**Product:** disposable 25 mm syringe filter

**Who needs it, and why**
- Laboratory staff push a liquid sample through it into a vial, to keep particles out of a chromatography column.
- One sample, then it is thrown away. Sold non-sterile.

**Use**
- Liquids: water, ethanol, methanol and acetonitrile, 4 to 60 °C.
- Fingers twist it on with up to about 100 N·mm.

**Targets**
- Works at 5 bar with no leak or bypass; bursts above 15 bar at room temperature.
- Particle rating 0.45 µm; open filter area at least 3.3 cm².
- Clean water: at least 100 ml/min at 1 bar.
- No more than 0.12 ml left in the filter after an air purge.
- At most 34 mm across, 26 mm high and 4 g.
- A colour code visible from all round. No colourant may touch the sample.

**Must fit**
- Standard 25 mm filter discs, 0.15 mm thick.
- Inlet: female Luer lock, ISO 80369-7. Socket mouth 4.270 to 4.315 mm, 6% taper, at least 7.5 mm deep. Hub at most 6.73 mm for 5.5 mm from the face. Lugs 7.73 to 7.83 mm across, flanks 25 to 30°. Bears 35 N of pull.
- Outlet: male Luer slip, same standard. Tip 3.925 to 3.990 mm, 6% taper, at least 7.5 mm long, bore at most 2.9 mm. It also enters a vial's 6 mm mouth.

**Volume and cost**
- 2,000,000 a year.
- Factory cost at most €0.25 each, unpacked.

**Maker**
- A laboratory disposables firm with a toolroom, plastics moulding, extrusion and thermoforming, bonding, printing and clean assembly. Suppliers offer films, rubber parts, turned and stamped metal, and packaging.

**Design reasoning**

## What 5 bar does to a 25 mm disc

The housing must close outside a 25 mm disc, so its joint sits at about 13.1 mm radius. If pressure reaches the joint, the halves are pushed apart by π × 13.1² × 0.5 = 270 N at 5 bar, and by 809 N at 15 bar. A clogged membrane puts the same pressure on the floor below it.

The other loads are small: 35 N of pull on the inlet lugs and 100 N·mm of twist. Heat matters more. I take polypropylene's yield as 30 MPa at 23 °C and 17 MPa at 60 °C.

## Choosing how to close it

| Question | Chosen | Alternative, and why it loses |
|---|---|---|
| Housing material | Natural medical polypropylene (PP) | Polycarbonate is stiffer and clearer, but acetonitrile attacks it |
| Closing the housing | Ultrasonic shear weld | A screwed housing with a rubber seal adds a piece, a wetted material and an assembly step, against a €0.25 limit |
| Form of weld | Skirt over a wall | A butt weld needs melt to spread across a flat face, and PP freezes quickly; the shear joint keeps wiping fresh melt between two walls |
| Sealing the membrane | Heat seal, with a pinch outside it | A pinch alone depends on the halves staying together; I estimate that they part by 0.11 mm at 5 bar and 60 °C, more than the 0.075 mm of squeeze |
| Colour code | Separate coloured rim | A coloured outlet half puts pigment in the sample's path; solvent can wipe off print |

Inlet and outlet share one axis. The two Luer cones need at least 15 mm of the 26 mm height, which leaves 11 mm for the rest.

## A floor thick enough to burst late

The floor is a round plate with drains cut into it. I choose 2.7 mm, which leaves 2.3 mm under the 0.4 mm drains. If the rim lets the plate tilt freely, it yields right through at 1.5 × 30 × (2.3/13.1)² = 1.4 MPa, or 14 bar. If the rim holds it rigidly, the figure is about 26 bar. The welded rim lies between.

A 2 mm floor would leave 1.6 mm. The same sum gives 6.7 bar free and under 13 bar held, so it misses 15 bar either way. Going 0.5 mm thicker on both floor and dome adds about 0.5 g and breaks the 4 g limit.

The dome is 2.6 to 3.1 mm thick, and ten shallow ribs stiffen it.

## Getting liquid across the whole membrane

The ceiling stands 0.3 to 0.6 mm above the membrane, so liquid can spread. The ribs end 0.1 mm above it and catch it if someone pulls the plunger back.

Below, nine concentric grooves, 0.55 mm wide and 0.2 mm deep, leave ridges that carry the membrane. Four radial drains, 0.7 mm wide, collect from the grooves. A cross level with the ridges carries the membrane over the central well, and each drain ends in one of its four windows.

The windows total about 0.84 mm² at their narrowest. At 100 ml/min the liquid moves at 1670 / 0.84 = 2000 mm/s there, which costs about 0.02 bar of velocity pressure. I estimate that drains and cross together take a seventh of the available pressure.

The bore is 1.5 mm under the cross and 1.7 mm at the tip, and holds 24 mm³. The 2.9 mm that the standard allows would hold 79 mm³. With some 34 mm³ in the grooves, drains and well, and about 40 mm³ in the wet pores, that breaks the 0.12 ml limit.

## Two seals that don't crowd each other

A bead on the seat, 0.7 mm wide and 0.1 mm high at radius 11.3 mm, is melted into the membrane's pores by a hot ring. This separates inlet from outlet, and pressure presses it shut.

A rounded bead on the inlet half, at radius 12.2 mm, squeezes the disc from 0.15 to 0.075 mm. The beads are 0.35 mm apart, edge to edge. The rest of the inlet half's land clears the disc by 0.05 mm.

The seat is 25.3 mm across and centres the disc.

## A weld that sets its own depth

The skirt slips 0.5 mm over a pilot with 0.05 mm of play a side. It then melts through 0.3 mm of interference a side over 1.4 mm of height. The weld stops when the wall's top meets the roof of the groove in the inlet half. That stop sets the pinch.

The weld has 2π × 13.1 × 1.4 = 115 mm², so its mean shear is 2.3 MPa at 5 bar and 7 MPa at 15 bar. A flat band on the inlet half puts the welding horn right over the seam.

## The rim as colour and second hold

The ring is 30 mm across and moulded in place, so it fuses to both halves and buries the weld's flash. Its two 0.6 mm thick lips also grip the housing from above and below. The weld lies between ring and membrane and keeps pigment from the sample. The price is another moulding cycle.

## Making two million a year

| Piece | Material | Process | What it asks of the shape |
|---|---|---|---|
| Inlet half | Natural medical PP | Injection moulding with two slides and a taper pin | Slides free the lugs' undersides and meet square to them; ribs and skirt bore are drafted |
| Outlet half | Natural medical PP | Injection moulding, straight pull | Sloping groove flanks; a cone without a seam; a pad that lets the gate feed the floor's full thickness |
| Membrane | Hydrophilic PTFE, 0.45 µm | Bought as punched discs | A plain disc and a seat that centres it |
| Rim ring | Blue medical PP | Insert moulding round the housing | Steel shuts on the flat band; the outer wall is drafted |

Cellulose acetate membrane would be cheaper, but acetonitrile attacks it.

## Order of assembly

1. Set the outlet half in a nest, spout down.
2. Lay in the membrane and heat-seal it.
3. Lower the inlet half and weld to the stop, with a split collar backing the skirt.
4. Mould the ring round the welded housing.
5. Sample for bubble point, flow and burst, then pack in the printed bag.

## Check against the brief

- **5 bar, no leak or bypass, to 60 °C:** to be tested. The floor's elastic stress lies between 12 MPa (held rim) and 20 MPa (free rim), around the hot yield of 17 MPa. The notch at the weld's root may yield locally. Before release, the rim's stiffness and this notch must be worked out at 60 °C; if the rim proves too soft, the floor must be thicker.
- **Burst above 15 bar:** to be tested. It needs the rim's stiffness and a weld as strong as the plastic. If that stiffness can't be shown, the floor must grow to 3 mm: 1.5 × 30 × (2.6/13.1)² = 1.8 MPa, or 18 bar, even with a free rim, for under 0.2 g more.
- **Rating 0.45 µm:** met by the bought membrane.
- **Open area:** met, π × 10.85² = 370 mm², or 3.7 cm².
- **Water flow:** to be tested; estimate 125 ml/min at 1 bar.
- **Left after purge:** about 0.10 ml by calculation; to be tested.
- **Size and mass:** met, 30 mm across, 23.3 mm high, 3.6 g.
- **Colour:** met; the ring runs all round, outside the weld.
- **Disc:** met, 25.3 mm seat.
- **Inlet:** sizes met. Socket cone 4.30 mm across where it would meet the face, behind a 0.15 mm lead-in chamfer, and 9.75 mm deep, hub 6.6 mm, lugs 7.8 mm across with 27.5° flanks. At 35 N each lug's root sees about 17.5 / (3.1 × 1.1) = 5 MPa of mean shear; the pull is still to be tested.
- **Outlet:** met. Tip 3.96 mm before its edge is rounded, cone 8.3 mm long, bore at most 1.7 mm. The cone, at most 4.5 mm across, also enters the vial's mouth.
- **Twist of 100 N·mm:** to be tested. Fusion holds the ring, and the gate pad keys it.
- **Liquids:** PP and PTFE suit all four for short use; to be tested at 60 °C.
- **Cost:** €0.25 isn't shown. The welded housing without a rubber seal, the standard disc and the moulded PP help, but the disc, three mouldings, welding and sampling must still be priced at 2,000,000 a year.

Two weak spots remain to be settled. The ring thins to about 0.4 mm beside the gate pad; a moulding trial must show that it fills there, or the pad must shrink. A wet membrane holds back air up to about 1.9 bar, so the user must vent the chamber before wetting it, and the bag must say so.

There is no pressure relief, and a hard push of 100 N on a 1 ml syringe, 4.7 mm in bore, makes 100 / 17.3 = 5.8 MPa, or 58 bar, which can burst the housing and throw solvent into someone's eyes. So the bag, which isn't in the model yet, is to be printed "Use only with syringes of 10 ml or larger. Wear eye protection. Before filtering, hold the filter uppermost and push the air out while it is dry." On a 10 ml syringe, about 14.5 mm in bore, the same push makes 100 / 165 = 0.61 MPa, or 6 bar. That is above the working 5 bar, and at 60 °C a floor with a free rim yields right through at 1.5 × 17 × (2.3/13.1)² = 0.79 MPa, or 8 bar. The print only warns; a 1 ml syringe still fits the socket. This hazard stays open: the buyer must be asked whether a warning is enough or the filter needs pressure relief, and hasn't answered yet.

design.py (build123d, millimetres) builds the pieces and their assembly, and ends with product, the parts list, where each made piece names the folder of its shop programs. Its other words: bodies: what moves as one, the first standing still; joins: how the copies of a body hold; order: each copy with the way it comes from, and how far; stands: false if it is held, hung or bolted down; yearly: how many are made in a year; spec: the ratings, loads, sizes and flows of such a product.

FILE: design.py
"""Disposable 25 mm syringe filter. All pieces have z = 0 at the membrane's seat."""

from math import radians, tan

from build123d import *


DRAFT = 1  # degrees
TAPER = 0.06  # Luer cones, on the diameter (ISO 80369-7)

# Membrane, sealed outside its open part to a seat for a standard 25 mm filter disc
DISC_D, DISC_T = 25, 0.15
SEAT_R = (DISC_D + 0.3) / 2
OPEN_R = 21.7 / 2  # 3.7 cm2 inside the seal
SEAL_R, SEAL_W, SEAL_H = 11.3, 0.7, 0.1  # bead on the seat, which a hot ring melts into the pores
PINCH_R, PINCH_W, PINCH_Z = 12.2, 0.4, DISC_T / 2  # bead on the land, which presses the pores shut
LAND_R, LAND_Z, LAND_FLANK, LAND_DRAFT = 12.5, 0.2, 45, 5  # the inlet half's land is clear of the disc

# Rim of the housing: the inlet half's skirt is shear-welded over the outlet half's seat wall
FLANGE_R, SKIRT_R, SKIRT_TOP, SKIRT_BEVEL = 14.25, 13.1, 1.8, 0.3
SHEAR, WELD_L = 0.3, 1.4  # interference a side, drawn as moulded, and its length; it melts in the weld
PILOT_L, PILOT_PLAY, PILOT_LEAD = 0.5, 0.05, 0.1  # the wall's top slips into the skirt and centres it
STOP_Z, STOP_ROUND = 0.8, 0.15  # the weld ends on the wall's top, which sets the pinch and holds melt back
SLOPE_H = 0.2  # slope from the pilot to the weld, where the melt starts
CORNER = 0.2  # radius in the steps of the rim

# Inlet half
BAND_R, BAND_Z, BAND_ROUND = 13.75, 2.55, 0.15  # flat band on which the welding horn bears
DOME_R, DOME_Z, DOME_SLOPE, DOME_ROUND = 12.2, 2.9, 6, 0.3
THROAT_Z, CHAMBER_Z = 0.75, 0.45  # the ceiling at the socket and at the land
RIB_PAIRS = 5
RIBS = [(1.5, 3.3, 90), (1, 4, 270)]  # wide and narrow in turn: width, inner radius, first angle
RIB_END_R, RIB_Z, RIB_DRAFT = 11.8, 0.25, 5  # the ribs run out in the land

# Inlet: female Luer lock, ISO 80369-7
MOUTH_D, MOUTH_Z, MOUTH_LEAD = 4.3, 10.5, 0.15
HUB_D, HUB_FILLET = 6.6, 1
LUG_SPAN, LUG_W, LUG_SIDE = 7.8, 2.7, 70  # the sides spread from this width toward the hub
LUG_T, LUG_FLANK, LUG_ROUND = 0.8, 27.5, 0.3  # thickness and flank

# Outlet half
FLOOR_T = 2.7
LIP_R, LIP_T, STEP_DRAFT = 12.6, 0.6, 5  # step for the ring's lower lip
PAD_ARC = 12  # degrees; a pad bridges the step, so that the gate feeds the floor's full thickness
GROOVES, GROOVE_PITCH = 9, 1
GROOVE_W, GROOVE_DEPTH, GROOVE_ROUND, FLANK = 0.55, 0.2, 0.15, 45
DRAINS, DRAIN_W, DRAIN_DEPTH, DRAIN_FLANK = 4, 0.7, 0.4, 15
WELL_D, CROSS_W, CROSS_H, CROSS_DRAFT = 2, 0.3, 0.8, 2  # a cross carries the membrane over the bore

# Outlet: male Luer slip, ISO 80369-7
TIP_D, CONE_L, TIP_ROUND = 3.96, 8.3, 0.25
NECK_D, NECK_L, NECK_FILLET = 5.2, 1.8, 1.5
BORE_D, BORE_DRAFT = 1.5, 0.5  # under the cross; it widens toward the tip
TIP_Z = -(FLOOR_T + NECK_L + CONE_L)

# Rim ring, moulded over the welded housing
RING_D, RING_TOP, RING_H, RING_ROUND = 30, 2.4, 3.2, 0.3
RING_BEVEL = 30  # degrees; runs in under the outer wall, down to the floor
RING_FOOT = RING_TOP - RING_H


def lean(height, angle=DRAFT):
    return height * tan(radians(angle))


def dome_z(r):
    """Height of the dome's outer face at radius r."""
    return DOME_Z + lean(DOME_R - r, DOME_SLOPE)


def skirt_r(z):
    """Radius of the skirt's drafted bore at height z."""
    return SKIRT_R + lean(STOP_Z - z)


def corners(sketch, *points):
    """The sketch's vertices at these (radius, height) points."""
    return [sketch.vertices().sort_by_distance((r, z, 0))[0] for r, z in points]


PILOT_Z = STOP_Z - PILOT_L
WELD_TOP = PILOT_Z - SLOPE_H
SKIRT_BOTTOM = WELD_TOP - WELD_L
WELD_R = skirt_r(SKIRT_BOTTOM) + SHEAR

# What the ring lies on: the inlet half's step and skirt, and the outlet half's step
UPPER_STEP = [(BAND_R, SKIRT_TOP), (FLANGE_R, SKIRT_TOP)]
SKIRT_END = [(FLANGE_R, SKIRT_BOTTOM + lean(SKIRT_BEVEL, 90 - RING_BEVEL)), (FLANGE_R - SKIRT_BEVEL, SKIRT_BOTTOM)]
WELD_FOOT = (WELD_R, SKIRT_BOTTOM)
STEP_Z = LIP_T - FLOOR_T
LOWER_STEP = [(LIP_R + lean(LIP_T, STEP_DRAFT), STEP_Z),
              (WELD_R - lean(SKIRT_BOTTOM - STEP_Z, STEP_DRAFT), STEP_Z)]
FLOOR_EDGE = (LIP_R, -FLOOR_T)
SOCKET_MID_R = (MOUTH_D + HUB_D) / 4  # middle of the socket's wall
THROAT_R = (MOUTH_D - TAPER * (MOUTH_Z - THROAT_Z)) / 2


def bead(r, width, foot_z, crest_z):
    """Section of a round-topped ring bead."""
    with BuildSketch() as section:
        with BuildLine():
            arc = ThreePointArc((r - width / 2, foot_z), (r, crest_z), (r + width / 2, foot_z))
            Line(arc @ 1, arc @ 0)
        make_face()
    return section.sketch


def gate_pad():
    """Fills the outlet half's step at +Y."""
    with BuildPart() as pad:
        with BuildSketch(Plane.YZ.rotated((0, 0, -PAD_ARC / 2))):
            Polygon(FLOOR_EDGE, (WELD_R - lean(FLOOR_T + SKIRT_BOTTOM), -FLOOR_T), WELD_FOOT, (LIP_R, SKIRT_BOTTOM),
                    align=None)
        revolve(axis=Axis.Z, revolution_arc=PAD_ARC)
    return pad.part


def make_inlet_half():
    hub_r, lug_r = HUB_D / 2, LUG_SPAN / 2
    mouth, hub_foot = (MOUTH_D / 2, MOUTH_Z), (hub_r, dome_z(hub_r))
    dome_edge, band_edge = (DOME_R, DOME_Z), (BAND_R, BAND_Z)
    land_edge = [(OPEN_R - lean(CHAMBER_Z - LAND_Z, LAND_FLANK), CHAMBER_Z), (OPEN_R, LAND_Z)]
    stop = [(LAND_R + lean(STOP_Z - LAND_Z, LAND_DRAFT), STOP_Z), (SKIRT_R, STOP_Z)]
    with BuildPart() as half:
        # Socket, dome and band; underneath, the land with its bead, the groove for the seat wall, and the skirt
        with BuildSketch(Plane.XZ) as section:
            Polygon(
                mouth, (THROAT_R, THROAT_Z), *land_edge, (LAND_R, LAND_Z), *stop,
                (skirt_r(SKIRT_BOTTOM), SKIRT_BOTTOM), *SKIRT_END[::-1], *UPPER_STEP[::-1], band_edge,
                (DOME_R, BAND_Z), dome_edge, hub_foot, (hub_r, MOUTH_Z),
                align=None)
            fillet(corners(section, hub_foot), HUB_FILLET)
            fillet(corners(section, dome_edge), DOME_ROUND)
            fillet(corners(section, band_edge), BAND_ROUND)
            fillet(corners(section, stop[1]), STOP_ROUND)
            fillet(corners(section, *land_edge, *UPPER_STEP), CORNER)
            chamfer(corners(section, mouth), MOUTH_LEAD)
            add(bead(PINCH_R, PINCH_W, LAND_Z, PINCH_Z))
        revolve(axis=Axis.Z)

        # Two lugs: a flange with the thread's flank, trimmed to their outline
        with BuildPart():
            reach = lug_r - SOCKET_MID_R
            with BuildSketch(Plane.XZ):
                Polygon((SOCKET_MID_R, MOUTH_Z), (SOCKET_MID_R, MOUTH_Z - LUG_T - lean(reach, LUG_FLANK)),
                        (lug_r + lean(LUG_T, 90 - LUG_FLANK), MOUTH_Z), align=None)
            revolve(axis=Axis.Z)
            with BuildSketch(Plane.XY.offset(MOUTH_Z)) as outline:
                with PolarLocations(lug_r - reach / 2, 2):
                    Trapezoid(LUG_W + 2 * lean(reach, 90 - LUG_SIDE), reach, LUG_SIDE, rotation=-90)
                Circle(lug_r, mode=Mode.INTERSECT)
                fillet([v for v in outline.vertices() if abs(v.X) > hub_r and abs(v.Y) > LUG_W / 2], LUG_ROUND)
            extrude(amount=-2 * LUG_T, mode=Mode.INTERSECT)

        # Radial ribs under the dome, just clear of the membrane
        for width, inner_r, first in RIBS:
            with BuildPart():
                with BuildSketch(Plane.XY.offset(RIB_Z)):
                    with PolarLocations((inner_r + RIB_END_R) / 2, RIB_PAIRS, first):
                        SlotOverall(RIB_END_R - inner_r, width)
                extrude(amount=BAND_Z - RIB_Z, taper=-RIB_DRAFT)
    return half.part


def make_outlet_half():
    tip_r, neck_r, bore_r = TIP_D / 2, NECK_D / 2, BORE_D / 2
    shoulder = (tip_r + TAPER * CONE_L / 2, TIP_Z + CONE_L)
    tip, neck_foot = (tip_r, TIP_Z), (neck_r + lean(NECK_L), -FLOOR_T)
    pilot = [(skirt_r(z) - PILOT_PLAY, z) for z in (PILOT_Z, STOP_Z)]
    with BuildPart() as half:
        # Spout and floor; on top, the well, the seat with its bead, and the wall: weld face, pilot and stop
        with BuildSketch(Plane.XZ) as section:
            Polygon(
                (bore_r + lean(-TIP_Z - CROSS_H, BORE_DRAFT), TIP_Z), tip, shoulder, (neck_r, TIP_Z + CONE_L),
                neck_foot, FLOOR_EDGE, *LOWER_STEP, WELD_FOOT, (skirt_r(WELD_TOP) + SHEAR, WELD_TOP), *pilot,
                (SEAT_R + lean(STOP_Z), STOP_Z), (SEAT_R, 0), (WELL_D / 2, 0), (bore_r, -CROSS_H),
                align=None)
            fillet(corners(section, neck_foot), NECK_FILLET)
            fillet(corners(section, tip), TIP_ROUND)
            fillet(corners(section, shoulder, *LOWER_STEP), CORNER)
            chamfer(corners(section, pilot[1]), PILOT_LEAD)
            add(bead(SEAL_R, SEAL_W, 0, SEAL_H))
        revolve(axis=Axis.Z)
        add(gate_pad())

        # Concentric grooves; the ridges between them carry the membrane
        with BuildSketch(Plane.XZ) as grooves:
            with Locations([(OPEN_R - GROOVE_W / 2 - k * GROOVE_PITCH, 0) for k in range(GROOVES)]):
                Trapezoid(GROOVE_W, GROOVE_DEPTH, 90 - FLANK, rotation=180, align=(Align.CENTER, Align.MIN))
            fillet(grooves.vertices().group_by(Axis.Y)[0], GROOVE_ROUND)
        revolve(axis=Axis.Z, mode=Mode.SUBTRACT)

        # Radial drains from the outermost groove to the well
        with BuildSketch([Plane.YZ.rotated((0, 0, k * 360 / DRAINS)) for k in range(DRAINS)]) as drain:
            Trapezoid(DRAIN_W, DRAIN_DEPTH, 90 - DRAIN_FLANK, rotation=180, align=(Align.CENTER, Align.MIN))
            fillet(drain.vertices().group_by(Axis.Y)[0], GROOVE_ROUND)
        extrude(amount=OPEN_R - GROOVE_W / 2, mode=Mode.SUBTRACT)

        # The cross over the well, level with the ridges; each drain ends in one of its windows
        with BuildSketch([Plane.YZ.rotated((0, 0, (k + 0.5) * 360 / DRAINS)) for k in range(DRAINS)]):
            Trapezoid(CROSS_W + 2 * lean(CROSS_H, CROSS_DRAFT), CROSS_H, 90 - CROSS_DRAFT,
                      align=(Align.CENTER, Align.MAX))
        extrude(amount=WELL_D / 2 + CROSS_W)
    return half.part


def make_membrane():
    with BuildPart() as membrane:
        with BuildSketch():
            Circle(DISC_D / 2)
        extrude(amount=DISC_T)
    return membrane.part


def make_rim_ring():
    top_edge = (RING_D / 2 - lean(RING_H), RING_TOP)
    bottom_edge = (RING_D / 2 - lean(RING_FOOT + FLOOR_T, RING_BEVEL), -FLOOR_T)
    with BuildPart() as ring:
        # Two lips grip the halves, and the weld's flash is buried under the skirt
        with BuildSketch(Plane.XZ) as section:
            Polygon(
                bottom_edge, (RING_D / 2, RING_FOOT), top_edge, (BAND_R, RING_TOP), *UPPER_STEP, *SKIRT_END,
                WELD_FOOT, *LOWER_STEP[::-1], FLOOR_EDGE,
                align=None)
            fillet(corners(section, top_edge), RING_ROUND)
            fillet(corners(section, bottom_edge, *UPPER_STEP, *LOWER_STEP), CORNER)
        revolve(axis=Axis.Z)
        add(gate_pad(), mode=Mode.SUBTRACT)
    return ring.part


SEAT_HEIGHT = -TIP_Z  # the spout's tip is at the floor

if __name__ == "__main__":
    seat = Location((0, 0, SEAT_HEIGHT))
    assembly = Compound(children=[
        seat * make_outlet_half(),  # Outlet half-1
        seat * make_membrane(),  # Membrane-1
        seat * make_inlet_half(),  # Inlet half-1
        seat * make_rim_ring(),  # Rim ring-1
    ])

RIM_GRIP = [RING_D / 2, 0, SEAT_HEIGHT + RING_TOP - RING_H / 2]

product = {
    "name": "25 mm syringe filter",
    "yearly": 2000000,
    "pieces": {
        "Outlet half": {"folder": "outlet_half", "material": "PP medical", "finish": "translucent white plastic"},
        "Membrane": {"bought": "hydrophilic PTFE filter membrane disc 25 mm, 0.45 um pores", "material": "PTFE",
                     "finish": "white plastic", "grams": 0.04},
        "Inlet half": {"folder": "inlet_half", "material": "PP medical", "finish": "frosted clear"},
        "Rim ring": {"folder": "rim_ring", "material": "PP medical", "finish": "#1fa3dc plastic"},
    },
    "bodies": {"filter": ["Outlet half-1", "Membrane-1", "Inlet half-1", "Rim ring-1"]},
    "joins": [
        # A hot ring melts the seat into the membrane's pores; the PTFE itself doesn't fuse
        ["Membrane-1", "Outlet half-1", "weld"],
        ["Inlet half-1", "Outlet half-1", "weld"],  # ultrasonic, with a split collar round the skirt
        ["Rim ring-1", "Inlet half-1", "overmould"],
        ["Rim ring-1", "Outlet half-1", "overmould"],
    ],
    "order": [
        {"put": ["Outlet half-1"]},
        {"put": ["Membrane-1"], "from": [0, 0, 1], "travel": 10},
        {"put": ["Inlet half-1"], "from": [0, 0, 1], "travel": 10},
        {"put": ["Rim ring-1"], "from": [0, 0, 1], "travel": 15},
    ],
    "stands": False,
    "spec": {
        "size": [RING_D, RING_D, MOUTH_Z - TIP_Z],
        "grams": 3.6,
        "mates": [["Inlet half-1", "luer female lock"], ["Outlet half-1", "luer male"],
                  ["Outlet half-1", "filter 25"], ["Membrane-1", "filter disc 25"]],
        "wetted": ["Inlet half-1", "Membrane-1", "Outlet half-1"],
        "meets": ["water", "ethanol", "methanol", "acetonitrile"],
        "range_c": [4, 60],
        "bar": 5,
        "loads": [{"in": "Inlet half-1", "bar": 5}, {"in": "Outlet half-1", "bar": 5},
                  {"on": "Inlet half-1", "newtons": 35, "way": [0, 0, 1],
                   "at": [LUG_SPAN / 2, 0, SEAT_HEIGHT + MOUTH_Z - LUG_T]}],
        "flows": [{"of": "water", "bar": 5, "in": [0, 0, SEAT_HEIGHT + MOUTH_Z - 1], "out": [0, 0, 1]}],
        # In the plunger acts only the syringe's plunger moves; the filter is locked to the barrel and isn't touched
        "acts": [
            {"act": "lift", "mate": "bench", "from": 0, "to": 50, "grip": "Rim ring-1", "at": RIM_GRIP,
             "by": ["weight"], "curve": [[0, 0.035], [50, 0.035]], "source": "worked"},
            {"act": "luer lock on", "mate": "luer male lock", "from": 0, "to": 180, "grip": "Rim ring-1",
             "at": RIM_GRIP, "hold": "syringe barrel", "by": ["lugs in the syringe's collar", "cone wedging in the socket"],
             "curve": [[0, 2], [130, 5], [150, 30], [180, 100]], "source": "worked"},
            {"act": "syringe plunger, vent", "mate": "syringe 10 ml", "from": 0, "to": 2, "grip": "syringe plunger",
             "hold": "syringe barrel", "by": ["piston friction", "back pressure"],
             "curve": [[0, 0], [0.3, 5], [2, 4]], "source": "worked"},
            {"act": "luer slip on", "mate": "luer female", "from": 0, "to": 5.5, "grip": "Rim ring-1",
             "at": RIM_GRIP, "hold": "needle hub", "by": ["spout wedging in the needle hub"],
             "curve": [[0, 0], [5, 0.5], [5.5, 25]], "source": "worked"},
            {"act": "syringe plunger, filter", "mate": "syringe 10 ml", "from": 0, "to": 60, "grip": "syringe plunger",
             "hold": "syringe barrel", "by": ["piston friction", "back pressure"],
             "curve": [[0, 0], [1, 20], [30, 28], [60, 50]], "source": "worked"},
            {"act": "syringe plunger, air purge", "mate": "syringe 10 ml", "from": 0, "to": 10, "grip": "syringe plunger",
             "hold": "syringe barrel", "by": ["piston friction", "back pressure"],
             "curve": [[0, 4], [5, 16], [8, 35], [10, 35]], "source": "worked"},
            {"act": "luer slip off", "mate": "luer female", "from": 5.5, "to": 0, "grip": "Rim ring-1",
             "at": RIM_GRIP, "hold": "needle hub", "by": ["spout wedged in the needle hub"],
             "curve": [[5.5, 24], [5, 0.5], [0, 0]], "source": "ISO 80369-7 separation load"},
            {"act": "luer lock off", "mate": "luer male lock", "from": 180, "to": 0, "grip": "Rim ring-1",
             "at": RIM_GRIP, "hold": "syringe barrel", "by": ["lugs in the syringe's collar", "cone wedged in the socket"],
             "curve": [[180, 70], [160, 20], [130, 4], [0, 2]], "source": "worked"},
        ],
    },
}
